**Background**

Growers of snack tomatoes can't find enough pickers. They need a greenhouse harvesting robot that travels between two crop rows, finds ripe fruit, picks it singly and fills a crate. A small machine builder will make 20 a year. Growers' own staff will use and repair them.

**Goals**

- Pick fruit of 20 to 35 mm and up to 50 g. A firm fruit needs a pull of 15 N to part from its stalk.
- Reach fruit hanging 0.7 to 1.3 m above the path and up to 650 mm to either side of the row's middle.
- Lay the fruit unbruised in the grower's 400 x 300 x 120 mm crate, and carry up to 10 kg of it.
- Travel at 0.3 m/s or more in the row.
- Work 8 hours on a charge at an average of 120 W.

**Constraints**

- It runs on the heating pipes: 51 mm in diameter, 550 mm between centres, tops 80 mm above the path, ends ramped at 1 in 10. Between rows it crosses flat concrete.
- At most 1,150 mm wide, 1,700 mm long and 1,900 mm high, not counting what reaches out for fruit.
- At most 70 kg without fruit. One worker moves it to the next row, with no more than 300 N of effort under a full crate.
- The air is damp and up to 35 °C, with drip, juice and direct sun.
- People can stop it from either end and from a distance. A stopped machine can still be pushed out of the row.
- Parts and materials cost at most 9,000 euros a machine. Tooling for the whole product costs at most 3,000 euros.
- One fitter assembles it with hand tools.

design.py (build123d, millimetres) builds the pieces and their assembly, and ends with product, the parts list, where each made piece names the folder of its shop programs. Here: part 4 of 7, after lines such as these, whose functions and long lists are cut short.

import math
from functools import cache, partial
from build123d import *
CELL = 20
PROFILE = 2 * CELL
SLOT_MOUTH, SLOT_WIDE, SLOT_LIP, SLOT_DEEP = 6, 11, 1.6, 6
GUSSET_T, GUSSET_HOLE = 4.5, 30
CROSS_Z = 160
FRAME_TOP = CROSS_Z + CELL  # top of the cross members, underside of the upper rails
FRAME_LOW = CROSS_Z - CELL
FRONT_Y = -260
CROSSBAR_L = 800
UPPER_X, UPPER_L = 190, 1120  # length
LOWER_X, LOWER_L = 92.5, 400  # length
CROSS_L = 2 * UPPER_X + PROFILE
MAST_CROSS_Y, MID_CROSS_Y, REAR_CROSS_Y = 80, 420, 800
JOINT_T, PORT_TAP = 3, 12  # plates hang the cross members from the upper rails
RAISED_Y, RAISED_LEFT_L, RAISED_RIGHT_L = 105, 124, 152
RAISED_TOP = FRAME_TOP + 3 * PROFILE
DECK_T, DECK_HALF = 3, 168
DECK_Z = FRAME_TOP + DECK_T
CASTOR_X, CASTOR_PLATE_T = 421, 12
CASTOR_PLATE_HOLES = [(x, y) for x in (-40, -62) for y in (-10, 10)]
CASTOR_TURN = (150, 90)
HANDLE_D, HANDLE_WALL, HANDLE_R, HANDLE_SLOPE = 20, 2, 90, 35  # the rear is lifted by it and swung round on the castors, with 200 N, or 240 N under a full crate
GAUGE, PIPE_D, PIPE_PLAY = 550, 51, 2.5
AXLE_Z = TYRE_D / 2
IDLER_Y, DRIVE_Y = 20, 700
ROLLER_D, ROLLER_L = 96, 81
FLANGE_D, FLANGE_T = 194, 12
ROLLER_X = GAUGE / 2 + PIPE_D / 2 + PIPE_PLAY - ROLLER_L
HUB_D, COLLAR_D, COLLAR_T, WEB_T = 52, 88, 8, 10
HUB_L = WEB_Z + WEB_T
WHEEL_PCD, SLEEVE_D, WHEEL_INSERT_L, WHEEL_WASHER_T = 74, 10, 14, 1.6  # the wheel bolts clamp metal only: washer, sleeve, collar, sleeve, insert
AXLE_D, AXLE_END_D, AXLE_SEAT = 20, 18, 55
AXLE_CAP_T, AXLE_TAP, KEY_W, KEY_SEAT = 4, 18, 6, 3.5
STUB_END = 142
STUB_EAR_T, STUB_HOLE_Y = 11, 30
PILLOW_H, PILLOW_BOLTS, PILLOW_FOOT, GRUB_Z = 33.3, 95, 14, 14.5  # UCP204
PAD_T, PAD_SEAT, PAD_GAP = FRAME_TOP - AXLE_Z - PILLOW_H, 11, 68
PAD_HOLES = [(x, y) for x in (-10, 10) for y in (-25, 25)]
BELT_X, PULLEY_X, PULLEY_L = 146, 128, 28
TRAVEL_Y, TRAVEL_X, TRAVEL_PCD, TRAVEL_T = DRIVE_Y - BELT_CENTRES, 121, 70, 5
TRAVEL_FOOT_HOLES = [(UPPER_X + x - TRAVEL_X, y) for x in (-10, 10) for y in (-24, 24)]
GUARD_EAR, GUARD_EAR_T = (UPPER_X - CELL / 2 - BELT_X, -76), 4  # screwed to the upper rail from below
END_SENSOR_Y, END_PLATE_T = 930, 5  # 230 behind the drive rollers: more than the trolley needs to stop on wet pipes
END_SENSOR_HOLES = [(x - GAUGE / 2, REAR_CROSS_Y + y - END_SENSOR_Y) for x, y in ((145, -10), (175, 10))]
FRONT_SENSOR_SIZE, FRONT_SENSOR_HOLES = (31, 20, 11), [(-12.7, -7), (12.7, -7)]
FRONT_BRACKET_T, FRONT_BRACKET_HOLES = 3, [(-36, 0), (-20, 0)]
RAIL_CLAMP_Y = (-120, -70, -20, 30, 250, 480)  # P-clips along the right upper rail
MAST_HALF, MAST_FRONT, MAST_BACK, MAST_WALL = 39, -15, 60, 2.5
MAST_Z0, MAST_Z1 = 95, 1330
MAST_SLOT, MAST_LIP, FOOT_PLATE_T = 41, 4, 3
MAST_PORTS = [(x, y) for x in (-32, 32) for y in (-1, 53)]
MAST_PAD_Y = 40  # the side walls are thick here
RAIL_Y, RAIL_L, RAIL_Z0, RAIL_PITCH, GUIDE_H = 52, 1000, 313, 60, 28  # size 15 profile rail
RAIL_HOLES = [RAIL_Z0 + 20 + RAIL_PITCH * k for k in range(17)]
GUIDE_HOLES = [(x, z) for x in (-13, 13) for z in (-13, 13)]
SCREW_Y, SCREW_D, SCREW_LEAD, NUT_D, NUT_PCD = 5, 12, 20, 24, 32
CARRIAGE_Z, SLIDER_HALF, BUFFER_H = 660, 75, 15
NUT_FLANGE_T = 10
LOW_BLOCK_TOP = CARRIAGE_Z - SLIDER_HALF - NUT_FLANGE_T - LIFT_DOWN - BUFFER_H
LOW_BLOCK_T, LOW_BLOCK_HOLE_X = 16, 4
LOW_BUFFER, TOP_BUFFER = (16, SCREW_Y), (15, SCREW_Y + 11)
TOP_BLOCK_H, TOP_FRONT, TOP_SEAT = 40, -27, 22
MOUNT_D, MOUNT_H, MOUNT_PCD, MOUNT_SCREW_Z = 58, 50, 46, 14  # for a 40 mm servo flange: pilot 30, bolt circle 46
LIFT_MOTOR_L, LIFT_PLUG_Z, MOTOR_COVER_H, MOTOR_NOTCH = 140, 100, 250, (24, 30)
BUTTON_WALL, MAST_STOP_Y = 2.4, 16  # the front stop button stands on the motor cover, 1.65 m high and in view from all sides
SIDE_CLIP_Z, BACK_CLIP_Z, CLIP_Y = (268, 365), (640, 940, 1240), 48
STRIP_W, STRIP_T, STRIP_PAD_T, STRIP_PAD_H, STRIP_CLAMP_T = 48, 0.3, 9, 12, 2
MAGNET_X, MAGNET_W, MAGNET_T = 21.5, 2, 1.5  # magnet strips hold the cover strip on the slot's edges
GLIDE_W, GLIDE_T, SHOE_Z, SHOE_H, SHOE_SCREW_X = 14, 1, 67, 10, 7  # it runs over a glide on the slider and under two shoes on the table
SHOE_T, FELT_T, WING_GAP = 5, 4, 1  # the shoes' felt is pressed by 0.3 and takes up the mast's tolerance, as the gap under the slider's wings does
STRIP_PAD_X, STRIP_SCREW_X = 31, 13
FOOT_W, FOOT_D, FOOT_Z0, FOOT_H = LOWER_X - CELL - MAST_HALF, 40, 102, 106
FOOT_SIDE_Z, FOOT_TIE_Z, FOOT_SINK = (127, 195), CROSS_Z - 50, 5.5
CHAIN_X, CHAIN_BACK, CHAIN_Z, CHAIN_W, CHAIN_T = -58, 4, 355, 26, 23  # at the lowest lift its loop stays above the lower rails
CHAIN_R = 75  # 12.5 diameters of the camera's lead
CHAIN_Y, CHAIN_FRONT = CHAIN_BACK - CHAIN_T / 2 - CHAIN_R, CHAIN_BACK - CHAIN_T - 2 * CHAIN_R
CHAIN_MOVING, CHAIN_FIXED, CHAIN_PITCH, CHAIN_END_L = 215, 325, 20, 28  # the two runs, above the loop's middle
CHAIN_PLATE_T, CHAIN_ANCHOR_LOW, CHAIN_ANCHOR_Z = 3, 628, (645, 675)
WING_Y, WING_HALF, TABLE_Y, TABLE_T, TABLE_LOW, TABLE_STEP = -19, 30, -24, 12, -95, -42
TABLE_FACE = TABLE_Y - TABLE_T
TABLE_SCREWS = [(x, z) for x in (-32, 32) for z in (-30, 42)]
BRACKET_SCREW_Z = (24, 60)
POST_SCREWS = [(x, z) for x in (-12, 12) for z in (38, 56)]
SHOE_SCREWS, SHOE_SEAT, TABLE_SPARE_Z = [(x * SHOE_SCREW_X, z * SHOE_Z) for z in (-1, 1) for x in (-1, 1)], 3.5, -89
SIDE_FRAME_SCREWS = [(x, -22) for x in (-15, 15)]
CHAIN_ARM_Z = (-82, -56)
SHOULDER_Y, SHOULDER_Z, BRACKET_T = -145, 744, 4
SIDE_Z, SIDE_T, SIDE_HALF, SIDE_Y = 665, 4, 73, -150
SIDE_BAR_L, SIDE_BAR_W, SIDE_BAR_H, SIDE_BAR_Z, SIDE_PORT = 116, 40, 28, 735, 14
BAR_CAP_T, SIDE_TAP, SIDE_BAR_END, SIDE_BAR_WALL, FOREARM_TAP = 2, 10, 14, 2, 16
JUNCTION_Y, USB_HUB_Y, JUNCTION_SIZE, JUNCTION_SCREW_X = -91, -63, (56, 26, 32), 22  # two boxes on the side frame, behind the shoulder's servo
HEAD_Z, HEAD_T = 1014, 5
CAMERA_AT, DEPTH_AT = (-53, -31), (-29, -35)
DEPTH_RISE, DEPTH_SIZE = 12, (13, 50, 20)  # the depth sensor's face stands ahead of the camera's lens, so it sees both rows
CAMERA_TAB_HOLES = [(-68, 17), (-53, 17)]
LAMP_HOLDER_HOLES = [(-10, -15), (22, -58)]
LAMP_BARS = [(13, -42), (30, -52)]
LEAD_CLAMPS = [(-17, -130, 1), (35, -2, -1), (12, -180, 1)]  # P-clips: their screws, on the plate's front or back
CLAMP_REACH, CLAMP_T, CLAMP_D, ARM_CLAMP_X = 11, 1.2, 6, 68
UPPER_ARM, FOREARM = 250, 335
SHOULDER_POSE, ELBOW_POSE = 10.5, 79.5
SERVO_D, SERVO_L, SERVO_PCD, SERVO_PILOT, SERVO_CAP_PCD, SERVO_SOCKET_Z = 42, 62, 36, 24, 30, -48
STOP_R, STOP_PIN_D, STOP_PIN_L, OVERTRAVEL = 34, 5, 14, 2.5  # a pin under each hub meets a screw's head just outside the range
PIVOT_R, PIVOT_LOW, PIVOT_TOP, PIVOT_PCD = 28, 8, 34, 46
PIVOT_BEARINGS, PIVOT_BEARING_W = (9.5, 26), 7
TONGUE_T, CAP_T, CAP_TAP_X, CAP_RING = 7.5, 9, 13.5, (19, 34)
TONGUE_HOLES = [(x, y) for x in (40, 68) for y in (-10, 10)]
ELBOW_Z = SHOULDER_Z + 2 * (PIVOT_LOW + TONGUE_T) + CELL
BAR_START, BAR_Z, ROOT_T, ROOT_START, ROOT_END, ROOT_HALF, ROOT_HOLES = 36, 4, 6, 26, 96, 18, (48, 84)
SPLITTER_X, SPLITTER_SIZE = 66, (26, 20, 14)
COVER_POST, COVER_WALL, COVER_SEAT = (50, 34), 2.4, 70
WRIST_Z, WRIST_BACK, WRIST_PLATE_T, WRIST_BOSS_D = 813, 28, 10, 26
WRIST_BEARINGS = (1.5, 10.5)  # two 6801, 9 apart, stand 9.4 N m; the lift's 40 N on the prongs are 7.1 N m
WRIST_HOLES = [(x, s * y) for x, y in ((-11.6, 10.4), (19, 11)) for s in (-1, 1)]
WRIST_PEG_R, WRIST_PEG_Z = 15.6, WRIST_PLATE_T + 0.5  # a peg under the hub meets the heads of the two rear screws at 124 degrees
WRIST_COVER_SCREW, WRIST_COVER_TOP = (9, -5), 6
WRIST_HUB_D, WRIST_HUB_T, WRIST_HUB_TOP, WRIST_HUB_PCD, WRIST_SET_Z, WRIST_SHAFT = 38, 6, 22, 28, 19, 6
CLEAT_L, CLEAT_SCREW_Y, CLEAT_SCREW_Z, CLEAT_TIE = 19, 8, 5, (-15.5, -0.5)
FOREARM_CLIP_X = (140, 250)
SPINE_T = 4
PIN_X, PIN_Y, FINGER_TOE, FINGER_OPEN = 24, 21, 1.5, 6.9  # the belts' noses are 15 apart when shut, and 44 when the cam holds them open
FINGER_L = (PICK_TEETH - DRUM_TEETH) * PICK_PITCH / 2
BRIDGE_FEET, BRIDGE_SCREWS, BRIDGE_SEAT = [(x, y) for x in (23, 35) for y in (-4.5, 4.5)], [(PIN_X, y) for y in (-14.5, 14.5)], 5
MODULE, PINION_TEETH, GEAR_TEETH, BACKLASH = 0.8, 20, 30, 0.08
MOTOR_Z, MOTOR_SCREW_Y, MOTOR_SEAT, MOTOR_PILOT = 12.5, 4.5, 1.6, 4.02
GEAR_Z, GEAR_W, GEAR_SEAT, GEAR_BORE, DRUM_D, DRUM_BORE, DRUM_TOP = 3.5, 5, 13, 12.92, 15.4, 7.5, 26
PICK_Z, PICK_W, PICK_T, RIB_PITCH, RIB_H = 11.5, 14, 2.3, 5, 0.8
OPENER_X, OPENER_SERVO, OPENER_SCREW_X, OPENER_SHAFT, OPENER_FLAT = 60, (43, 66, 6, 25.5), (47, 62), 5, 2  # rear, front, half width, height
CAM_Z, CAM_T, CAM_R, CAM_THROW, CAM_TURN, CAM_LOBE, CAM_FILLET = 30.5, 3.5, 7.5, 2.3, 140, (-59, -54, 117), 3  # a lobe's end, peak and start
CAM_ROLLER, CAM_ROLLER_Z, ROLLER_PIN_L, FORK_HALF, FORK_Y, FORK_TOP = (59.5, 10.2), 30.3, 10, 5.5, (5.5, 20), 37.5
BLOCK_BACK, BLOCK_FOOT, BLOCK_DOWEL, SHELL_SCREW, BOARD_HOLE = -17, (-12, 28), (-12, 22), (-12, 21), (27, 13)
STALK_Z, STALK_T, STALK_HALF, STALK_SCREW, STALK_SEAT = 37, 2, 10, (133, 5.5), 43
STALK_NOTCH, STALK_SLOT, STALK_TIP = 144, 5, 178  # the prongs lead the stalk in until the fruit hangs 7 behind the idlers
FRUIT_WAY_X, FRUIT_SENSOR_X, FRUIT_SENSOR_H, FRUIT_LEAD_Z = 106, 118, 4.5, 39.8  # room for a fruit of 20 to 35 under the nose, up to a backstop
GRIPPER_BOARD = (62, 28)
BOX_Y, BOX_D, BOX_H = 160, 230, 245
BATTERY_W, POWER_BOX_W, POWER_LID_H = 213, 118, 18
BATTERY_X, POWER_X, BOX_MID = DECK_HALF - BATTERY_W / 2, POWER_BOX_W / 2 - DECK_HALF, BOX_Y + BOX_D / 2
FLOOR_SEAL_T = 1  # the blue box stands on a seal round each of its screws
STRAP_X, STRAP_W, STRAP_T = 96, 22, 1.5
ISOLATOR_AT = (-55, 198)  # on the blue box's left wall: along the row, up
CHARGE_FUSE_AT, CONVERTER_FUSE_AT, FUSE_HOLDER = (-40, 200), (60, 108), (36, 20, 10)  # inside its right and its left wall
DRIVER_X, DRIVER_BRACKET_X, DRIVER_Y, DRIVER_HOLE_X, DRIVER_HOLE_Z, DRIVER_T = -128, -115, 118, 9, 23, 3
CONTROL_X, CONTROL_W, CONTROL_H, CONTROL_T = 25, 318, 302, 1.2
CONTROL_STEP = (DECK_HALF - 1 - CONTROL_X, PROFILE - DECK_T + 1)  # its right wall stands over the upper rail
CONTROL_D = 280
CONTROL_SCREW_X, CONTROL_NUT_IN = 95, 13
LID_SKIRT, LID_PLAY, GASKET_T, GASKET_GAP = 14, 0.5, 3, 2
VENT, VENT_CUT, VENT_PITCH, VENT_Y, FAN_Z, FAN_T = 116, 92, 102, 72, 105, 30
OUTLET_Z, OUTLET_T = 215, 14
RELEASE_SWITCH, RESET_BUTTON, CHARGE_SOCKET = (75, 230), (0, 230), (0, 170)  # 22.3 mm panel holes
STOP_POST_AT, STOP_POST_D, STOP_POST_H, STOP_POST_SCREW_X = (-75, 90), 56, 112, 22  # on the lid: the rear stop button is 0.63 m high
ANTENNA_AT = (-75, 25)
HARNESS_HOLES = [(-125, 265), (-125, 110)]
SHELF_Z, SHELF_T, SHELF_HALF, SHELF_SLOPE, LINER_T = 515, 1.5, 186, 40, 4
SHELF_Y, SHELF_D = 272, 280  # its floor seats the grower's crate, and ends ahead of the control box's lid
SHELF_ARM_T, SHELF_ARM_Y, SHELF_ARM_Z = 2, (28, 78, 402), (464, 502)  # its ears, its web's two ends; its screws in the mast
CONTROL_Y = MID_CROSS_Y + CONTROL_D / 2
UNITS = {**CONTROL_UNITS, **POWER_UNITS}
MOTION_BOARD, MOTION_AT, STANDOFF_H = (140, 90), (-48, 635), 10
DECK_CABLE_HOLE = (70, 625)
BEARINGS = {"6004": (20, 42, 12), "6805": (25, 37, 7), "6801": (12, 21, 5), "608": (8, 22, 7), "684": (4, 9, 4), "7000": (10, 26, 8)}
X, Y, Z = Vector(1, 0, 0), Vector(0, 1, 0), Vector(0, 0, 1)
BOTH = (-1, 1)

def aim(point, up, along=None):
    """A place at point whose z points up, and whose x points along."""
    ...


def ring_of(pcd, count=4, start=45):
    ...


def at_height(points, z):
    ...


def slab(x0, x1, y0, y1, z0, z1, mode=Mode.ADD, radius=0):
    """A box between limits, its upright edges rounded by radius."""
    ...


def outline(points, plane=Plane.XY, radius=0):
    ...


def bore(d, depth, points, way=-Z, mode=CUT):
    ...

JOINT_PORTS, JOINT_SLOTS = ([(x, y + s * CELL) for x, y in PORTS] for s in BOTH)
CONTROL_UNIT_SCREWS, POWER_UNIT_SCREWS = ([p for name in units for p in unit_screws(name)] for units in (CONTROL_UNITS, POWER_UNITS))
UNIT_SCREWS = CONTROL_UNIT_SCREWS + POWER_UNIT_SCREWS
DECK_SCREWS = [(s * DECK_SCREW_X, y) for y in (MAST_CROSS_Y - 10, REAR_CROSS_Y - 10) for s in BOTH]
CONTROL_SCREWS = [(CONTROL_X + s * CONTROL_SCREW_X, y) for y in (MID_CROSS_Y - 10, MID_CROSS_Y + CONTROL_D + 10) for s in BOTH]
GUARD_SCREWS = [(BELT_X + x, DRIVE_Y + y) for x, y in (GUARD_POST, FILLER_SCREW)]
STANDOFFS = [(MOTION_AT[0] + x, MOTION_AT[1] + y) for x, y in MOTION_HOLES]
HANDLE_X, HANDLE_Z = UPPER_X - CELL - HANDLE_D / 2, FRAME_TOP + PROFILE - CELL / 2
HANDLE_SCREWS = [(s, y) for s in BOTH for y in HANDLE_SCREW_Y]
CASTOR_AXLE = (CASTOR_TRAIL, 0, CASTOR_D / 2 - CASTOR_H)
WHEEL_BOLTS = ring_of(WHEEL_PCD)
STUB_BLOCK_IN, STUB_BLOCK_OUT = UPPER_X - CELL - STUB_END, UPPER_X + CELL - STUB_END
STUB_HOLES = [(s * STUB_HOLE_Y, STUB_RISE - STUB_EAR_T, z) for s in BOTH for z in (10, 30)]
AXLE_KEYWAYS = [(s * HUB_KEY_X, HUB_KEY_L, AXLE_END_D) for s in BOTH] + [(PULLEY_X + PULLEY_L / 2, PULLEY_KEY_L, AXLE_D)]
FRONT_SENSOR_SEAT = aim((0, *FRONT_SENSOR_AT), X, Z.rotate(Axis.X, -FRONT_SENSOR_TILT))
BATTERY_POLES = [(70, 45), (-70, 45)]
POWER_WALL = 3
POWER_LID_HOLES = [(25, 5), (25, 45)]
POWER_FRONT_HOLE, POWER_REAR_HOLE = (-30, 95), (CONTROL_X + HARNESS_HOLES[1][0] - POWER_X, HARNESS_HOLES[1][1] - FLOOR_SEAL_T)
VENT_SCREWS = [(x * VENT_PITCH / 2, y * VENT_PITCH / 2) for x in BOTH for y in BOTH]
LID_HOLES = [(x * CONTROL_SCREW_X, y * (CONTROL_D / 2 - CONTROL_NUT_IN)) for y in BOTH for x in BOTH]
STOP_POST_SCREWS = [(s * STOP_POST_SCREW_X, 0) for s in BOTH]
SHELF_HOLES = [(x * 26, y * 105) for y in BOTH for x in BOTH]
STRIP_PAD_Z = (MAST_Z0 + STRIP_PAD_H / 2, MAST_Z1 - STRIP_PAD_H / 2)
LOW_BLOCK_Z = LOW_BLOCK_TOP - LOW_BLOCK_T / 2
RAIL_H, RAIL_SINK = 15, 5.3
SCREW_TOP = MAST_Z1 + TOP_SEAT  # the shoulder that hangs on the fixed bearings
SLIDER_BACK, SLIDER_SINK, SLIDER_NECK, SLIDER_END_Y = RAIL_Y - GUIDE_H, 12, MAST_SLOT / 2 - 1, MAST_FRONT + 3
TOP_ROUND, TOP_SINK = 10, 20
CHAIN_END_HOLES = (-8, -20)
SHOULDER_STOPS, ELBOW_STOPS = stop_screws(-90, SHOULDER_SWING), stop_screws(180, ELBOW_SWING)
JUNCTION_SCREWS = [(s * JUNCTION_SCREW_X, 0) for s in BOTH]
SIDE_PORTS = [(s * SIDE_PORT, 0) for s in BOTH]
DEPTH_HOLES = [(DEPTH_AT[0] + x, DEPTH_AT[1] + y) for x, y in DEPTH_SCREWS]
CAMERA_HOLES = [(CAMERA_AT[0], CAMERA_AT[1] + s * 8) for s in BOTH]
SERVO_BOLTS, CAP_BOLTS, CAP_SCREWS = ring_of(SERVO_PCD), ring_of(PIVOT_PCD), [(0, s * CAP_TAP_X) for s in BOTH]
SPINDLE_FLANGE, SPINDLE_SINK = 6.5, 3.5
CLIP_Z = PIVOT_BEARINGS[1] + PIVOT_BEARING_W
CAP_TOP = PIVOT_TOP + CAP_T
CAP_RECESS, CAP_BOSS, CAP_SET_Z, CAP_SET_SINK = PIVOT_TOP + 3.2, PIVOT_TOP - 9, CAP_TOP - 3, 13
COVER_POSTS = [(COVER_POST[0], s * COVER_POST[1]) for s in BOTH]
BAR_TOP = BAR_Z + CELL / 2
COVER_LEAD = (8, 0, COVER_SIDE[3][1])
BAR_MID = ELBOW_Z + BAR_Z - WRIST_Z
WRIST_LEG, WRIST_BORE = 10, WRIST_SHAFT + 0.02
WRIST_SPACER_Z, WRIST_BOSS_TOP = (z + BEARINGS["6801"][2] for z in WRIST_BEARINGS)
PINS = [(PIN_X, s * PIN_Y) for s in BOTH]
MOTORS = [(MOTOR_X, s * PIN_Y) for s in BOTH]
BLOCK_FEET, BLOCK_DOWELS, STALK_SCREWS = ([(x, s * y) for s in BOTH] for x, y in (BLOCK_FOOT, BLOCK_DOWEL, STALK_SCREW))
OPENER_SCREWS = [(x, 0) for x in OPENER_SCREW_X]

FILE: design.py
@cache
def make_stalk_stop():
    half = [(STALK_SCREW[0] - 6, STALK_HALF), (STALK_TIP, STALK_HALF), (STALK_TIP, 7), (STALK_TIP - 18, STALK_SLOT / 2), (STALK_NOTCH, STALK_SLOT / 2)]
    with BuildPart() as stop:
        extrude(outline(half + [(x, -y) for x, y in half[::-1]], radius=1.4), STALK_T, dir=Z)
        bore(3, STALK_T, at_height(STALK_SCREWS, STALK_T))
    return stop.part


@cache
def make_fruit_sensor():
    with BuildPart() as sensor:
        slab(-6, 6, -4, 4, 0, FRUIT_SENSOR_H)
        bore(3, 0.5, [(s * 2.5, 0, 0) for s in BOTH], Z)
    return sensor.part


GRIPPER_BOARD_Z = 16


@cache
def make_gripper_board():
    w, h = GRIPPER_BOARD
    with BuildPart() as board:
        slab(-w / 2, w / 2, -h / 2, h / 2, 0, 1.6)
        bore(2.4, 1.6, [(s * BOARD_HOLE[0], BOARD_HOLE[1] - GRIPPER_BOARD_Z, 1.6) for s in BOTH])
    return board.part


# ======== Where the copies lie

def facing(frame, points, up=Z, along=None):
    return [frame * aim(p, up, along) for p in points]


def nuts_under(name, clamped):
    """Hammer nuts for screws whose x lies along the slot."""
    return [at * Pos(0, 0, -clamped - SLOT_LIP) for at in AT[name]]


WORLD = Location()
# The gussets of the right side: corner, the leg along its slot, the leg across its slots
GUSSETS = [((UPPER_X + CELL, FRONT_Y + 10, FRAME_TOP), X, Z), ((LOWER_X + CELL, FRONT_Y + 10, FRAME_LOW), X, -Z),
           ((UPPER_X + 10, MAST_CROSS_Y + CELL, FRAME_TOP), Y, -Z), ((LOWER_X + 10, MAST_CROSS_Y + CELL, FRAME_LOW), Y, Z),
           ((UPPER_X + 10, RAISED_Y + CELL, FRAME_TOP + PROFILE), Y, Z)]
GUSSET_SEATS = (Pos(GUSSET_HOLE, 0, GUSSET_T), aim((GUSSET_T, 0, GUSSET_HOLE), X, Y))
CASTORS = [aim((s * CASTOR_X, FRONT_Y + CELL, FRAME_LOW - CASTOR_PLATE_T), Z, X * s) for s in BOTH]
FORKS = [Pos(at.position) * Rot(0, 0, turn) for at, turn in zip(CASTORS, CASTOR_TURN)]
IDLERS, DRIVERS = ([aim((s * ROLLER_X, y, AXLE_Z), X * s, Z) for s in BOTH] for y in (IDLER_Y, DRIVE_Y))
STUBS = [aim((s * STUB_END, IDLER_Y, AXLE_Z), X * s, Z) for s in BOTH]
STUB_BLOCKS = [aim((s * (UPPER_X - CELL), IDLER_Y, AXLE_Z), X * s, Y * s) for s in BOTH]
AXLE = aim((0, DRIVE_Y, AXLE_Z), X, Z)
PADS = [aim((s * UPPER_X, DRIVE_Y, FRAME_TOP), -Z, X) for s in BOTH]
PILLOWS = [aim((s * UPPER_X, DRIVE_Y, FRAME_TOP - PAD_T), -Z, Y) for s in BOTH]
INSERTS = [aim((s * UPPER_X, DRIVE_Y, AXLE_Z), X * s, -Z) for s in BOTH]
TRAVEL = aim((TRAVEL_X, TRAVEL_Y, AXLE_Z), X, Y)
END_SENSOR = Pos(GAUGE / 2, END_SENSOR_Y, FRAME_LOW - END_PLATE_T)
FRONT_BRACKET = aim(((GAUGE - FRONT_SENSOR_SIZE[2]) / 2, FRONT_Y + PROFILE, CROSS_Z - CELL / 2), Y, X)
FRONT_SENSOR = FRONT_BRACKET * FRONT_SENSOR_SEAT
RAIL_CLAMPS = facing(WORLD, [(UPPER_X + CELL, y, HANDLE_Z) for y in RAIL_CLAMP_Y], X, -Z)
BATTERY, POWER_BOX = Pos(BATTERY_X, BOX_MID, DECK_Z), Pos(POWER_X, BOX_MID, DECK_Z + FLOOR_SEAL_T)
POWER_LID = POWER_BOX * Pos(0, 0, BOX_H - POWER_LID_H)
ISOLATOR = POWER_BOX * aim((-POWER_BOX_W / 2, *ISOLATOR_AT), -X, Y)
CHARGE_FUSE, CONVERTER_FUSE = (POWER_BOX * aim((s * (POWER_WALL - POWER_BOX_W / 2), *at), X * s, Y * s) for s, at in zip(BOTH, (CHARGE_FUSE_AT, CONVERTER_FUSE_AT)))
CONTROL_HALVES = [Pos(CONTROL_X, CONTROL_Y, DECK_Z) * Rot(0, 0, turn) * Pos(0, -CONTROL_D / 2, 0) for turn in (0, 180)]
RELEASE, RESET, CHARGE = facing(CONTROL_HALVES[1], [(x, 0, z) for x, z in (RELEASE_SWITCH, RESET_BUTTON, CHARGE_SOCKET)], -Y, X)
CONTROL_LID = Pos(CONTROL_X, CONTROL_Y, DECK_Z + CONTROL_H + GASKET_GAP)
FAN, OUTLET = (at * aim((CONTROL_W / 2, VENT_Y, z), X, Y) for at, z in zip(CONTROL_HALVES, (FAN_Z, OUTLET_Z)))
STOP_POST, ANTENNA = (CONTROL_LID * Pos(*at, CONTROL_T) for at in (STOP_POST_AT, ANTENNA_AT))
STOPS = [Pos(0, MAST_STOP_Y, MAST_Z1 + TOP_BLOCK_H + MOTOR_COVER_H), STOP_POST * Pos(0, 0, STOP_POST_H)]  # front, rear
SHELF = Pos(0, SHELF_Y, SHELF_Z)
UNIT_AT = {name: Pos(x, y, DECK_Z + (FLOOR_SEAL_T + POWER_WALL) * (y < MID_CROSS_Y)) for name, ((x, y), _) in UNITS.items()}
LIFT_DRIVER, DRIVER_BRACKET = Pos(DRIVER_X, DRIVER_Y, RAISED_TOP), Pos(DRIVER_BRACKET_X, RAISED_Y - 10, RAISED_TOP)
FEET = [aim((s * MAST_HALF, MAST_PAD_Y, FOOT_Z0), X * s, Z) for s in BOTH]
LOW_BLOCK, MOUNT = Pos(0, 0, LOW_BLOCK_TOP), Pos(0, SCREW_Y, MAST_Z1 + TOP_BLOCK_H)
LIFT_BEARINGS = [Pos(0, SCREW_Y, SCREW_TOP + k * BEARINGS["7000"][2]) for k in range(3)]  # two bearings and their nut
LOW_BEARING = LOW_BLOCK * Pos(0, SCREW_Y, -BEARINGS["608"][2])
STRIP_PADS = facing(WORLD, [(0, MAST_FRONT, z) for z in STRIP_PAD_Z], -Y, X)
CHAIN_ANCHOR, CHAIN_ARM = Pos(-MAST_HALF, CHAIN_BACK, CHAIN_ANCHOR_LOW), Pos(-MAST_HALF, CHAIN_FRONT, CARRIAGE_Z)
CARRIAGE, BALL_NUT = Pos(0, 0, CARRIAGE_Z), Pos(0, SCREW_Y, CARRIAGE_Z - SLIDER_HALF)
TABLE, HEAD = aim((0, TABLE_Y, CARRIAGE_Z), -Y, X), aim((0, TABLE_FACE, HEAD_Z), -Y, X)
CLAMPS = [HEAD * aim((x, y, HEAD_T * (side > 0)), Z * side, X * math.copysign(1, x)) for x, y, side in LEAD_CLAMPS]
SIDE_BARS = [aim((s * SIDE_HALF, SIDE_Y, SIDE_BAR_Z), X * s, Y * s) for s in BOTH]
JUNCTION, USB_HUB = (Pos(0, y, SIDE_Z + SIDE_T) for y in (JUNCTION_Y, USB_HUB_Y))
SHOULDER = Pos(0, SHOULDER_Y, SHOULDER_Z)
UPPER = SHOULDER * Rot(0, 0, SHOULDER_POSE - 90)
ARM_CLAMP = UPPER * aim((ARM_CLAMP_X, -CELL / 2, PIVOT_LOW + TONGUE_T + CELL), Z, Y)
FORE = UPPER * Pos(UPPER_ARM, 0, ELBOW_Z - SHOULDER_Z) * Rot(0, 0, ELBOW_POSE)
SPINDLES = [SHOULDER, FORE * aim((0, 0, 0), -Z, X)]  # the pivots' sides that carry the servos
HUBS = [UPPER, UPPER * aim((UPPER_ARM, 0, ELBOW_Z - SHOULDER_Z), -Z, -X)]  # and their sides on the upper arm
ELBOW_HOUSING = HUBS[1] * aim((0, 0, CAP_TOP + COVER_WALL), -Z, X)
SHOULDER_LID = HUBS[0] * aim((0, 0, CAP_TOP + COVER_WALL), -Z, X)
SERVO_CAP = SHOULDER * Pos(0, 0, -BRACKET_T - SERVO_L - COVER_WALL)
WRIST = FORE * Pos(FOREARM, 0, WRIST_Z - ELBOW_Z)
CLEAT = WRIST * Pos(-WRIST_BACK, 0, 0)
GRIP = WRIST * Pos(0, 0, WRIST_HUB_TOP + SPINE_T)
FINGERS = [GRIP * Pos(PIN_X, s * PIN_Y, 0) * Rot(0, 0, -s * FINGER_TOE) for s in BOTH]  # near, far
BELT_MOTORS = facing(GRIP, at_height(MOTORS, MOTOR_Z), -Z, Y)
OPENER = GRIP * Pos(OPENER_X, 0, 0)
PULLEY_BEARINGS = [GRIP * Pos(*pin, z) for pin in PINS for z in (GEAR_Z, DRUM_TOP - BEARINGS["684"][2])]
IDLER_BEARINGS = [at * Pos(FINGER_L, 0, z) for at in FINGERS for z in (PICK_Z, PICK_Z + PICK_W - BEARINGS["684"][2])]
CAM_ROLLERS = [GRIP * Pos(CAM_ROLLER[0], s * CAM_ROLLER[1], CAM_ROLLER_Z) for s in BOTH]
GRIPPER_BOARD_AT = GRIP * aim((BLOCK_BACK, 0, GRIPPER_BOARD_Z), -X, -Y)

AT = {}
# Frame
AT["Crossbar"] = [aim((-CROSSBAR_L / 2, FRONT_Y + CELL, CROSS_Z), X, Y)]
AT["Cross member"] = [aim((-CROSS_L / 2, y, CROSS_Z), X, Y) for y in (MAST_CROSS_Y, MID_CROSS_Y, REAR_CROSS_Y)]
AT["Upper rail"] = [aim((s * UPPER_X, FRONT_Y, FRAME_TOP + CELL), Y, X) for s in BOTH]
AT["Lower rail"] = [aim((s * LOWER_X, FRONT_Y, FRAME_LOW - CELL), Y, X) for s in BOTH]
AT["Left raised piece"] = [aim((-UPPER_X - CELL, RAISED_Y, RAISED_TOP - PROFILE), X, Y)]
AT["Right raised piece"] = [aim((UPPER_X + CELL - RAISED_RIGHT_L, RAISED_Y, RAISED_TOP - PROFILE), X, Y)]
AT["Gusset"] = [aim((s * x, y, z), b, Vector(s * a.X, a.Y, a.Z)) for (x, y, z), a, b in GUSSETS for s in BOTH]
AT["Gusset screw"] = [at * seat for at in AT["Gusset"] for seat in GUSSET_SEATS]
AT["Mast gusset"] = [aim((s * (LOWER_X - CELL), MAST_PAD_Y, FRAME_LOW), X * s, Z) for s in BOTH]
AT["Mast gusset screw"] = [at * seat for at in AT["Mast gusset"] for seat in GUSSET_SEATS]
AT["Joining plate"] = [aim((s * CROSS_L / 2, y, FRAME_TOP), X * s, Y * s) for y in (MAST_CROSS_Y, MID_CROSS_Y, REAR_CROSS_Y) for s in BOTH]
AT["Port screw"] = [p for at in AT["Joining plate"] for p in facing(at, at_height(JOINT_PORTS, JOINT_T))]
AT["Joining screw"] = [p for at in AT["Joining plate"] for p in facing(at, at_height(JOINT_SLOTS, JOINT_T), Z, X)]
AT["Deck"] = [Pos(0, 0, FRAME_TOP)]
AT["Deck screw"] = facing(WORLD, at_height(DECK_SCREWS, DECK_Z), Z, X)
AT["Handle"] = [Pos(0, 0, HANDLE_Z)]
AT["Handle screw"] = [aim((s * (HANDLE_X - HANDLE_D / 2), y, HANDLE_Z), -X * s, Y) for s, y in HANDLE_SCREWS]
AT["Handle sleeve"] = [at * Pos(0, 0, -HANDLE_D) for at in AT["Handle screw"]]
AT["Castor plate"] = CASTORS

AT["Castor plate screw"] = [p for at in CASTORS for p in facing(at, at_height(CASTOR_PLATE_HOLES, 0), -Z, X)]
AT["Castor head"] = CASTORS
AT["Castor fork"] = FORKS
AT["Castor wheel"] = [at * aim(CASTOR_AXLE, Y) for at in FORKS]
AT["Castor tyre"] = AT["Castor wheel"]
AT["Castor washer"] = [at * Pos(0, 0, CASTOR_PLATE_T) for at in CASTORS]
AT["Castor nut"] = [at * Pos(0, 0, 2.5) for at in AT["Castor washer"]]
# Running gear
AT["Stub block"] = STUB_BLOCKS
AT["Stub block screw"] = [p for at in STUB_BLOCKS for p in facing(at, STUB_HOLES, -Y, X)]
AT["Stub axle"] = STUBS
AT["Stub washer"] = [at * aim((0, 0, STUB_BLOCK_IN), -Z) for at in STUBS]
AT["Stub nut"] = [at * Pos(0, 0, 3) for at in AT["Stub washer"]]
AT["Idler hub"] = IDLERS
AT["Wheel bearing inner ring"] = [at * Pos(0, 0, z) for at in IDLERS for z in (0, HUB_L - BEARINGS["6004"][2])]
AT["Wheel bearing outer ring"] = AT["Wheel bearing inner ring"]
AT["Wheel circlip"] = [at * Pos(0, 0, HUB_L) for at in IDLERS]
AT["Drive hub"] = DRIVERS
AT["Rail roller"] = IDLERS + DRIVERS
AT["Rail flange"] = [at * Pos(0, 0, ROLLER_L) for at in IDLERS + DRIVERS]
AT["Idler wheel"] = IDLERS
AT["Idler tyre"] = IDLERS
AT["Drive wheel"] = DRIVERS
AT["Drive tyre"] = DRIVERS
AT["Wheel washer"] = [p for at in IDLERS + DRIVERS for p in facing(at, at_height(WHEEL_BOLTS, HUB_L))]
AT["Wheel bolt"] = [at * Pos(0, 0, WHEEL_WASHER_T) for at in AT["Wheel washer"]]
AT["Wheel sleeve"] = [at * Pos(0, 0, -WEB_T) for at in AT["Wheel washer"]]
AT["Flange sleeve"] = [at * Pos(0, 0, -COLLAR_T - FLANGE_T) for at in AT["Wheel sleeve"]]
AT["Roller insert"] = [at * Pos(0, 0, -WHEEL_INSERT_L) for at in AT["Flange sleeve"]]
AT["Drive axle"] = [AXLE]
AT["Hub key"] = [AXLE * aim((d / 2 - KEY_SEAT, 0, z), X, Z) for z, _, d in AXLE_KEYWAYS[:2]]
AT["Pulley key"] = [AXLE * aim((d / 2 - KEY_SEAT, 0, z), X, Z) for z, _, d in AXLE_KEYWAYS[2:]]
AT["Axle cap"] = [at * Pos(0, 0, HUB_L) for at in DRIVERS]
AT["Axle screw"] = [at * Pos(0, 0, AXLE_CAP_T) for at in AT["Axle cap"]]
AT["Bearing pad"] = PADS
AT["Pad screw"] = [p for at in PADS for p in facing(at, at_height(PAD_HOLES, PAD_SEAT), Z, Y)]
AT["Pillow block"] = PILLOWS
AT["Pillow insert"] = INSERTS
AT["Insert screw"] = [at * aim((AXLE_D / 2 + 6, 0, GRUB_Z), X) for at in INSERTS]
AT["Pillow washer"] = [at * Pos(s * PILLOW_BOLTS / 2, 0, PILLOW_FOOT) for at in PILLOWS for s in BOTH]
AT["Pillow bolt"] = [at * Pos(0, 0, 2) for at in AT["Pillow washer"]]
AT["Axle pulley"] = [AXLE * Pos(0, 0, PULLEY_X)]
AT["Motor pulley"] = [TRAVEL * Pos(0, 0, PULLEY_X - TRAVEL_X)]
AT["Pulley screw"] = [AT["Axle pulley"][0] * aim((20.5, 0, 4), X), AT["Motor pulley"][0] * aim((17, 0, 4), X)]
AT["Travel belt"] = [TRAVEL * Pos(0, 0, BELT_X - TRAVEL_X)]
AT["Travel bracket"] = [TRAVEL]
AT["Travel bracket screw"] = facing(TRAVEL, [(y, FRAME_TOP - AXLE_Z - TRAVEL_T, x) for x, y in TRAVEL_FOOT_HOLES], -Y, X)
AT["Travel motor"] = [TRAVEL]
AT["Travel motor shaft"] = [TRAVEL]
AT["Travel motor screw"] = facing(TRAVEL, at_height(ring_of(TRAVEL_PCD), TRAVEL_T))
AT["Belt guard"] = [Pos(BELT_X, DRIVE_Y, AXLE_Z)]
AT["Guard filler"] = AT["Belt guard"]
AT["Guard screw"] = facing(WORLD, at_height(GUARD_SCREWS, DECK_Z))
AT["Guard washer"] = [AT["Belt guard"][0] * aim((*GUARD_EAR, FRAME_TOP - AXLE_Z - GUARD_EAR_T), -Z, Y)]
AT["Guard bolt"] = [at * Pos(0, 0, 1) for at in AT["Guard washer"]]
AT["End sensor plate"] = [END_SENSOR]
AT["End plate screw"] = facing(END_SENSOR, at_height(END_SENSOR_HOLES, 0), -Z, X)
AT["End sensor"] = [END_SENSOR]
AT["End sensor nut"] = [END_SENSOR * Pos(0, 0, z) for z in (-4, END_PLATE_T)]
AT["Front sensor bracket"] = [FRONT_BRACKET]
AT["Front bracket screw"] = facing(FRONT_BRACKET, at_height(FRONT_BRACKET_HOLES, FRONT_BRACKET_T), Z, X)
AT["Front sensor"] = [FRONT_SENSOR]
AT["Front sensor screw"] = facing(FRONT_SENSOR, at_height(FRONT_SENSOR_HOLES, FRONT_SENSOR_SIZE[2]))
AT["Rail clamp"] = RAIL_CLAMPS
AT["Rail clamp washer"] = [at * aim((0, 0, 2 * CLAMP_T), Z, Y) for at in RAIL_CLAMPS]
AT["Rail clamp screw"] = [at * Pos(0, 0, 1) for at in AT["Rail clamp washer"]]
# Supply and controls
AT["Battery"] = [BATTERY]
AT["Pole boot"] = facing(BATTERY, at_height(BATTERY_POLES, BOX_H + 4), Z, X)
AT["Strap"] = [Pos(STRAP_X, BOX_MID, DECK_Z)]
AT["Power box"] = [POWER_BOX]
AT["Power box lid"] = [POWER_LID]
AT["Isolator"] = [ISOLATOR]
AT["Isolator bezel"] = [ISOLATOR]
AT["Isolator knob"] = [ISOLATOR * Pos(0, 0, 8)]
AT["Computer"] = [UNIT_AT["computer"]]
AT["Travel driver"] = [UNIT_AT["travel driver"]]
AT["Safety relay"] = [UNIT_AT["safety relay"]]
AT["Radio stop"] = [UNIT_AT["radio stop"]]
AT["Contactor"] = [UNIT_AT["contactor"], UNIT_AT["second contactor"]]
AT["Precharge"] = [UNIT_AT["precharge"]]
AT["Fuse block"] = [UNIT_AT["fuse block"]]
AT["Converter"] = [UNIT_AT["converter"]]
AT["Charge fuse"] = [CHARGE_FUSE]
AT["Converter fuse"] = [CONVERTER_FUSE]
AT["Deck nut"] = facing(WORLD, at_height(UNIT_SCREWS, FRAME_TOP), -Z)
AT["Unit screw"] = facing(WORLD, at_height(CONTROL_UNIT_SCREWS, DECK_Z + 3))
AT["Floor seal"] = facing(WORLD, at_height(POWER_UNIT_SCREWS, DECK_Z))
AT["Power unit screw"] = [at * Pos(0, 0, FLOOR_SEAL_T + POWER_WALL + 3) for at in AT["Floor seal"]]
AT["Standoff"] = facing(WORLD, at_height(STANDOFFS, DECK_Z), Z, X)
AT["Motion board"] = [Pos(*MOTION_AT, DECK_Z + STANDOFF_H)]
AT["Motion board screw"] = [at * Pos(0, 0, STANDOFF_H + 1.6) for at in AT["Standoff"]]
AT["Control box front"] = CONTROL_HALVES[:1]
AT["Control box rear"] = CONTROL_HALVES[1:]
AT["Control box step"] = [Pos(CONTROL_X + CONTROL_STEP[0], CONTROL_Y, DECK_Z)]
AT["Control box washer"] = facing(WORLD, at_height(CONTROL_SCREWS, DECK_Z + CONTROL_T), Z, X)
AT["Control box screw"] = [at * Pos(0, 0, 1) for at in AT["Control box washer"][:2]]
AT["Control box bolt"] = [at * Pos(0, 0, 1) for at in AT["Control box washer"][2:]]
AT["Control box nut"] = facing(WORLD, at_height(CONTROL_SCREWS[2:], FRAME_TOP), -Z)
AT["Clinch nut"] = [at * aim((s * CONTROL_SCREW_X, CONTROL_NUT_IN, CONTROL_H - CONTROL_T), -Z) for at in CONTROL_HALVES for s in BOTH]
AT["Filter fan"] = [FAN]
AT["Outlet filter"] = [OUTLET]
AT["Vent screw"] = [p for at in (FAN, OUTLET) for p in facing(at, at_height(VENT_SCREWS, -CONTROL_T), -Z)]
AT["Control box lid"] = [CONTROL_LID]
AT["Lid gasket"] = [CONTROL_LID * Pos(0, 0, -GASKET_T)]
AT["Lid seal"] = facing(CONTROL_LID, at_height(LID_HOLES, CONTROL_T))
AT["Lid screw"] = [at * Pos(0, 0, 1) for at in AT["Lid seal"]]
AT["Stop post"] = [STOP_POST]
AT["Stop post screw"] = facing(STOP_POST, at_height(STOP_POST_SCREWS, -CONTROL_T), -Z)
AT["Stop post grommet"] = [STOP_POST * Pos(0, 0, -CONTROL_T)]
AT["Antenna"] = [ANTENNA]
AT["Antenna nut"] = [ANTENNA * aim((0, 0, -CONTROL_T), -Z)]
AT["Shelf arm"] = [Pos(0, 0, SHELF_Z)]
AT["Shelf arm screw"] = [aim((s * (MAST_HALF + SHELF_ARM_T), MAST_PAD_Y, z), X * s) for s in BOTH for z in SHELF_ARM_Z]
AT["Shelf nut"] = facing(SHELF, at_height(SHELF_HOLES, -SHELF_ARM_T), -Z)
AT["Shelf"] = [SHELF]
AT["Shelf screw"] = facing(SHELF, at_height(SHELF_HOLES, SHELF_T))
AT["Shelf liner"] = [SHELF * Pos(0, 0, SHELF_T)]
AT["Landing mat"] = [SHELF * Pos(0, 0, SHELF_T + LINER_T)]
AT["Stop button body"] = STOPS
AT["Stop button head"] = STOPS
AT["Stop button nut"] = [at * Pos(0, 0, -BUTTON_WALL - 6) for at in STOPS]
AT["Stop button contacts"] = STOPS
AT["Reset button body"] = [RESET]
AT["Reset button head"] = [RESET]
AT["Reset button nut"] = [RESET * Pos(0, 0, -CONTROL_T - 6)]
AT["Reset button contacts"] = [RESET]
AT["Release switch body"] = [RELEASE]
AT["Release switch head"] = [RELEASE]
AT["Release switch nut"] = [RELEASE * Pos(0, 0, -CONTROL_T - 6)]
AT["Release switch contacts"] = [RELEASE]
AT["Charge socket"] = [CHARGE]
AT["Charge socket nut"] = [CHARGE * Pos(0, 0, -CONTROL_T - 6)]
AT["Lift driver"] = [LIFT_DRIVER]
AT["Driver plug"] = [LIFT_DRIVER * Pos(-12, 16, 52)]
AT["Driver bracket"] = [DRIVER_BRACKET]
AT["Driver bracket screw"] = [DRIVER_BRACKET * Pos(s * DRIVER_HOLE_X, 0, DRIVER_T) for s in BOTH]
AT["Driver screw"] = facing(WORLD, [(DRIVER_BRACKET_X + s * DRIVER_HOLE_X, DRIVER_Y - DRIVER_T, RAISED_TOP + DRIVER_HOLE_Z) for s in BOTH], -Y)
AT["Mast lead seal"] = [CONTROL_HALVES[0] * aim((HARNESS_HOLES[0][0], CONTROL_T, HARNESS_HOLES[0][1]), -Y, X)]
AT["Harness seal"] = [CONTROL_HALVES[0] * aim((HARNESS_HOLES[1][0], CONTROL_T, HARNESS_HOLES[1][1]), -Y, X)]
AT["Supply seal"] = [POWER_BOX * aim((POWER_REAR_HOLE[0], BOX_D / 2, POWER_REAR_HOLE[1]), -Y, X)]
AT["Driver lead seal"] = [POWER_BOX * aim((POWER_FRONT_HOLE[0], POWER_WALL - BOX_D / 2, POWER_FRONT_HOLE[1]), -Y, X)]
AT["Deck grommet"] = [aim((*DECK_CABLE_HOLE, DECK_Z), -Z, X)]
AT["Lid grommet"] = facing(POWER_LID, at_height(POWER_LID_HOLES, POWER_LID_H), -Z)
# Mast
AT["Mast body"] = [Pos(0, 0, MAST_Z0)]
AT["Mast foot plate"] = [Pos(0, 0, MAST_Z0 - FOOT_PLATE_T)]
AT["Foot plate screw"] = facing(WORLD, at_height(MAST_PORTS, MAST_Z0 - FOOT_PLATE_T), -Z)
AT["Foot block"] = FEET
AT["Foot block screw"] = [at * Pos(z - FOOT_Z0, 0, FOOT_W - FOOT_SINK) for at in FEET for z in FOOT_SIDE_Z]
AT["Mast bolt"] = facing(WORLD, [(s * (MAST_HALF + FOOT_W / 2), MAST_PAD_Y - FOOT_D / 2, CROSS_Z + z) for s in BOTH for z in (-10, 10)], -Y, X)
AT["Tie washer"] = [aim((s * (LOWER_X + CELL), MAST_PAD_Y, FOOT_TIE_Z), X * s) for s in BOTH]
AT["Tie bolt"] = [at * Pos(0, 0, 1) for at in AT["Tie washer"]]
AT["Guide rail"] = [Pos(0, RAIL_Y, RAIL_Z0)]
AT["Guide block"] = [Pos(0, RAIL_Y, CARRIAGE_Z)]
AT["Rail screw"] = facing(WORLD, [(0, RAIL_Y - RAIL_H + RAIL_SINK, z) for z in RAIL_HOLES], -Y)
AT["Ball screw"] = [LOW_BLOCK * Pos(0, SCREW_Y, 0)]
AT["Ball nut"] = [BALL_NUT]
AT["Ball nut screw"] = facing(BALL_NUT, at_height(ring_of(NUT_PCD), -NUT_FLANGE_T), -Z)
AT["Slider"] = [CARRIAGE]
AT["Slider screw"] = facing(CARRIAGE, [(x, WING_Y + SLIDER_SINK, z) for x, z in GUIDE_HOLES], -Y)
AT["Low block"] = [LOW_BLOCK]
AT["Low block screw"] = facing(WORLD, [(s * LOW_BLOCK_HOLE_X, MAST_BACK, LOW_BLOCK_Z) for s in BOTH], Y)
AT["Low bearing inner ring"] = [LOW_BEARING]
AT["Low bearing outer ring"] = AT["Low bearing inner ring"]
AT["Screw circlip"] = [LOW_BEARING * Pos(0, 0, -0.8)]
AT["Buffer"] = [LOW_BLOCK * Pos(*LOW_BUFFER, 0), aim((*TOP_BUFFER, MAST_Z1), -Z)]
AT["Top block"] = [Pos(0, 0, MAST_Z1)]
AT["Top block screw"] = facing(WORLD, at_height(MAST_PORTS, MAST_Z1 + TOP_BLOCK_H - TOP_SINK))
AT["Thrust bearing inner ring"] = LIFT_BEARINGS[:2]
AT["Thrust bearing outer ring"] = LIFT_BEARINGS[:2]
AT["Lock nut"] = LIFT_BEARINGS[2:]
AT["Motor mount"] = [MOUNT]
AT["Coupling"] = [MOUNT * Pos(0, 0, 9)]
AT["Lift motor"] = [MOUNT * Pos(0, 0, MOUNT_H)]
AT["Lift motor shaft"] = AT["Lift motor"]
AT["Lift motor screw"] = facing(MOUNT, at_height(ring_of(MOUNT_PCD), MOUNT_H + 5))
AT["Motor cover"] = [Pos(0, 0, MAST_Z1 + TOP_BLOCK_H)]
AT["Motor cover screw"] = [MOUNT * aim((s * MAST_HALF, 0, MOUNT_SCREW_Z), X * s) for s in BOTH]
AT["Strip pad"] = STRIP_PADS
AT["Strip pad screw"] = [at * Pos(s * STRIP_PAD_X, 0, 0) for at in STRIP_PADS for s in BOTH]
AT["Magnet strip"] = facing(WORLD, [(s * (MAGNET_X + MAGNET_W / 2), MAST_FRONT, MAST_Z0) for s in BOTH], -Y, X)
AT["Strip glide"] = [CARRIAGE * aim((0, WING_Y, 0), -Y, X)]
AT["Cover strip"] = [aim((0, MAST_FRONT, MAST_Z0), -Y, X)]
AT["Strip clamp"] = [at * Pos(0, 0, STRIP_T) for at in STRIP_PADS]
AT["Strip screw"] = [at * Pos(s * STRIP_SCREW_X, 0, STRIP_CLAMP_T) for at in AT["Strip clamp"] for s in BOTH]
AT["Cable chain"] = [Pos(CHAIN_X, CHAIN_Y, CHAIN_Z)]
AT["Chain end"] = [aim((CHAIN_X, CHAIN_Y + s * CHAIN_R, CHAIN_Z + run), Z, X * s) for s, run in zip(BOTH, (CHAIN_MOVING, CHAIN_FIXED))]
AT["Cable clip"] = facing(WORLD, [(MAST_HALF, CLIP_Y, z) for z in SIDE_CLIP_Z], X, Y) + facing(WORLD, [(CELL, MAST_BACK, z) for z in BACK_CLIP_Z], Y, X)
AT["Stop lead clip"] = facing(WORLD, [(-CELL, MAST_BACK, z) for z in BACK_CLIP_Z], Y, X)
AT["Chain anchor"] = [CHAIN_ANCHOR]
AT["Chain anchor screw"] = facing(WORLD, [(-MAST_HALF - CHAIN_PLATE_T, MAST_PAD_Y, z) for z in CHAIN_ANCHOR_Z], -X)
AT["Chain screw"] = [at * aim((0, CHAIN_T / 2 + CHAIN_PLATE_T, z), Y) for at in AT["Chain end"] for z in CHAIN_END_HOLES]
AT["Frame nut"] = (nuts_under("Gusset screw", GUSSET_T) + nuts_under("Deck screw", DECK_T) + nuts_under("Castor plate screw", CASTOR_PLATE_T) + nuts_under("Stub block screw", STUB_EAR_T)
                   + nuts_under("Pad screw", PAD_SEAT) + nuts_under("Travel bracket screw", TRAVEL_T) + nuts_under("End plate screw", END_PLATE_T) + nuts_under("Control box screw", DECK_T + CONTROL_T + 1)
                   + nuts_under("Driver bracket screw", DRIVER_T) + nuts_under("Mast bolt", FOOT_D) + nuts_under("Joining screw", JOINT_T) + nuts_under("Mast gusset screw", GUSSET_T)[1::2]
                   + nuts_under("Handle screw", HANDLE_D) + nuts_under("Front bracket screw", FRONT_BRACKET_T) + nuts_under("Rail clamp screw", 2 * CLAMP_T + 1) + nuts_under("Guard bolt", GUARD_EAR_T + 1))
# Carriage
AT["Table"] = [TABLE]
AT["Table screw"] = facing(TABLE, at_height(TABLE_SCREWS, TABLE_T - 6))
AT["Strip shoe"] = [TABLE * Pos(0, s * SHOE_Z, 0) for s in BOTH]
AT["Shoe felt"] = [at * Pos(0, 0, -SHOE_T) for at in AT["Strip shoe"]]
AT["Shoe screw"] = facing(TABLE, at_height(SHOE_SCREWS, SHOE_SEAT))
AT["Chain arm"] = [CHAIN_ARM]
AT["Chain arm screw"] = facing(CARRIAGE, [(-MAST_HALF - CHAIN_PLATE_T, TABLE_Y - 4, z) for z in CHAIN_ARM_Z], -X)
AT["Sensor plate"] = [HEAD]
AT["Sensor plate screw"] = facing(TABLE, at_height(POST_SCREWS, TABLE_T + HEAD_T))
AT["Lead clamp"] = CLAMPS
AT["Clamp washer"] = [at * Pos(0, 0, 2 * CLAMP_T) for at in CLAMPS]
AT["Clamp screw"] = [at * Pos(0, 0, 0.8) for at in AT["Clamp washer"]]
AT["Camera holder"] = [HEAD]
AT["Camera"] = [HEAD * Pos(*CAMERA_AT, 0)]
AT["Camera plug"] = AT["Camera"]
AT["Camera screw"] = facing(HEAD, at_height(CAMERA_HOLES, -10), -Z)
AT["Depth riser"] = [HEAD * Pos(*DEPTH_AT, HEAD_T)]
AT["Depth sensor"] = [HEAD * Pos(*DEPTH_AT, HEAD_T + DEPTH_RISE)]
AT["Depth sensor screw"] = facing(HEAD, at_height(DEPTH_HOLES, 0), -Z)
AT["Lamp holder"] = [HEAD * Pos(0, 0, HEAD_T)]
AT["Holder screw"] = facing(HEAD, at_height(CAMERA_TAB_HOLES, HEAD_T)) + facing(HEAD, at_height(LAMP_HOLDER_HOLES, 0), -Z)
AT["Lamp bar"] = facing(HEAD, at_height(LAMP_BARS, HEAD_T + 11), Z, X)
AT["Side frame"] = [Pos(0, SIDE_Y, SIDE_Z)]
AT["Side frame screw"] = facing(TABLE, at_height(SIDE_FRAME_SCREWS, TABLE_T + SIDE_T))
AT["Junction box"] = [JUNCTION]
AT["USB hub"] = [USB_HUB]
AT["Junction screw"] = [p for at in (JUNCTION, USB_HUB) for p in facing(at, at_height(JUNCTION_SCREWS, -SIDE_T), -Z)]
AT["Lamp grommet"] = [SIDE_BARS[1] * Pos(0, 0, -SIDE_T)]
AT["Side bar"] = SIDE_BARS
AT["Side bar screw"] = [p for at in SIDE_BARS for p in facing(at, at_height(SIDE_PORTS, -SIDE_T), -Z)]
AT["Side bar cap"] = [SIDE_BARS[0] * Pos(0, 0, SIDE_BAR_L)]
AT["Work lamp"] = [SIDE_BARS[1] * Pos(0, 0, SIDE_BAR_L)]
AT["Bar end screw"] = [p for at in SIDE_BARS for p in facing(at, at_height(SIDE_PORTS, SIDE_BAR_L + BAR_CAP_T))]
AT["Shoulder bracket"] = [SHOULDER]
AT["Bracket screw"] = [TABLE * aim((s * (MAST_HALF + BRACKET_T), z, TABLE_T / 2), X * s) for s in BOTH for z in BRACKET_SCREW_Z]

# Shoulder and elbow
AT["Pivot servo"] = [at * Pos(0, 0, -BRACKET_T) * Rot(0, 0, turn) for at, turn in zip(SPINDLES, (0, -90))]
AT["Pivot servo shaft"] = [at * Pos(0, 0, -BRACKET_T) for at in HUBS]
AT["Spindle"] = SPINDLES
AT["Spindle screw"] = [p for at in SPINDLES for p in facing(at, at_height(SERVO_BOLTS, SPINDLE_FLANGE - SPINDLE_SINK))]
AT["Pivot bearing inner ring"] = [at * Pos(0, 0, z) for at in HUBS for z in PIVOT_BEARINGS]
AT["Pivot bearing outer ring"] = AT["Pivot bearing inner ring"]
AT["Bearing spacer"] = [at * Pos(0, 0, PIVOT_BEARINGS[0] + PIVOT_BEARING_W) for at in HUBS]
AT["Inner spacer"] = AT["Bearing spacer"]
AT["Pivot circlip"] = [at * Pos(0, 0, CLIP_Z) for at in SPINDLES]
AT["Pivot hub"] = HUBS
AT["Stop pin"] = [at * Pos(STOP_R, 0, 1) for at in HUBS]
AT["Stop screw"] = facing(SHOULDER, at_height(SHOULDER_STOPS, 0)) + facing(FORE, at_height(ELBOW_STOPS, 0), -Z)
AT["Drive cap"] = HUBS
AT["Drive cap screw"] = [p for at in HUBS for p in facing(at, at_height(CAP_BOLTS, CAP_TOP - 4.5))]
AT["Key screw"] = [at * aim((14.2, 0, CAP_SET_Z), X) for at in HUBS]
AT["Upper arm bar"] = [UPPER * aim((PIVOT_R, 0, PIVOT_LOW + TONGUE_T + CELL / 2), X, Y)]
AT["Tongue screw"] = [p for at in HUBS for p in facing(at, at_height(TONGUE_HOLES, PIVOT_LOW), -Z, X)]
AT["Arm clamp"] = [ARM_CLAMP]
AT["Arm clamp washer"] = [ARM_CLAMP * aim((0, 0, 2 * CLAMP_T), Z, -Y)]
AT["Arm clamp screw"] = [at * Pos(0, 0, 1) for at in AT["Arm clamp washer"]]
AT["Upper arm nut"] = nuts_under("Tongue screw", TONGUE_T) + nuts_under("Arm clamp screw", 2 * CLAMP_T + 1)
AT["Servo cap"] = [SERVO_CAP]
AT["Servo cap screw"] = facing(SERVO_CAP, at_height(ring_of(SERVO_CAP_PCD, 2, 0), 0), -Z)
AT["Servo collar"] = [SHOULDER * aim((0, 0, -BRACKET_T), -Z, X)]
AT["Shoulder lid"] = [SHOULDER_LID]
AT["Shoulder lid washer"] = facing(SHOULDER_LID, at_height(CAP_SCREWS, 0), -Z)
AT["Shoulder lid screw"] = [at * Pos(0, 0, 0.5) for at in AT["Shoulder lid washer"]]
AT["Elbow housing"] = [ELBOW_HOUSING]
AT["Elbow housing screw"] = facing(ELBOW_HOUSING, at_height(CAP_SCREWS, 0), -Z)
AT["Forearm root"] = [FORE]
AT["Forearm bar"] = [FORE * aim((BAR_START, 0, BAR_Z), X, Y)]
AT["Root screw"] = facing(FORE, [(x, 0, BAR_TOP + ROOT_T) for x in ROOT_HOLES], Z, X)
AT["Splitter"] = [FORE * Pos(SPLITTER_X, 0, BAR_TOP + ROOT_T)]
AT["Elbow cover"] = [FORE]
AT["Elbow grommet"] = [FORE * aim(COVER_LEAD, -Z)]
AT["Forearm clip"] = facing(FORE, [(x, CELL / 2, BAR_Z) for x in FOREARM_CLIP_X], Y, Z)
AT["Elbow cover screw"] = facing(FORE, at_height(COVER_POSTS, COVER_SEAT))
# Wrist
AT["Wrist bracket"] = [WRIST]
AT["Wrist bracket screw"] = [CLEAT * aim((WRIST_LEG - 5.5, 0, BAR_MID), X)]
AT["Wrist cleat"] = [CLEAT]
AT["Cleat bolt"] = [CLEAT * Pos(-CLEAT_L / 2, 0, BAR_MID + CELL / 2 + 7.5)]
AT["Cleat screw"] = facing(CLEAT, [(-CLEAT_L, s * CLEAT_SCREW_Y, CLEAT_SCREW_Z) for s in BOTH], -X)
AT["Forearm nut"] = nuts_under("Root screw", ROOT_T) + nuts_under("Cleat bolt", 7.5)
AT["Wrist servo"] = [WRIST]
AT["Wrist servo shaft"] = [WRIST]
AT["Wrist servo screw"] = facing(WRIST, at_height(WRIST_HOLES, WRIST_PLATE_T))
AT["Wrist bearing inner ring"] = [WRIST * Pos(0, 0, z) for z in WRIST_BEARINGS]
AT["Wrist bearing outer ring"] = AT["Wrist bearing inner ring"]
AT["Wrist spacer"] = [WRIST * Pos(0, 0, WRIST_SPACER_Z)]
AT["Wrist hub"] = [WRIST]
AT["Wrist peg"] = [WRIST * Pos(WRIST_PEG_R, 0, WRIST_PEG_Z)]
AT["Wrist hub screw"] = [WRIST * aim((0, 14.5, WRIST_SET_Z), Y)]
AT["Wrist housing"] = [WRIST]
AT["Wrist housing screw"] = [WRIST * aim((WRIST_COVER_SCREW[0], s * 17.5, WRIST_COVER_SCREW[1]), Y * s) for s in BOTH]
# Gripper
AT["Gripper spine"] = [GRIP]
AT["Spine screw"] = facing(GRIP, at_height(ring_of(WRIST_HUB_PCD), 0))
AT["Finger pin"] = facing(GRIP, at_height(PINS, -SPINE_T))
AT["Pin bridge"] = [GRIP]
AT["Bridge screw"] = facing(GRIP, at_height(BRIDGE_FEET, -SPINE_T), -Z)
AT["Motor block"] = [GRIP]
AT["Motor block screw"] = facing(GRIP, at_height(BLOCK_FEET, -SPINE_T), -Z)
AT["Block dowel"] = facing(GRIP, at_height(BLOCK_DOWELS, -SPINE_T))
AT["Opener servo"] = [OPENER]
AT["Opener servo shaft"] = [OPENER]
AT["Opener cam"] = [OPENER * Pos(0, 0, CAM_Z)]
AT["Opener screw"] = facing(GRIP, at_height(OPENER_SCREWS, -SPINE_T), -Z)
AT["Belt motor"] = BELT_MOTORS
AT["Belt motor shaft"] = [at * Rot(0, 0, -180 / PINION_TEETH) for at in BELT_MOTORS]
AT["Belt motor screw"] = [at * Pos(s * MOTOR_SCREW_Y, 0, MOTOR_SEAT) for at in BELT_MOTORS for s in BOTH]
AT["Pinion"] = [GRIP * Pos(*at, GEAR_Z) * Rot(0, 0, 180 / PINION_TEETH) for at in MOTORS]
AT["Belt pulley"] = [GRIP * Pos(*pin) for pin in PINS]
AT["Pulley gear"] = [at * Pos(0, 0, GEAR_Z) for at in AT["Belt pulley"]]
AT["Pulley bearing inner ring"] = PULLEY_BEARINGS
AT["Pulley bearing outer ring"] = AT["Pulley bearing inner ring"]
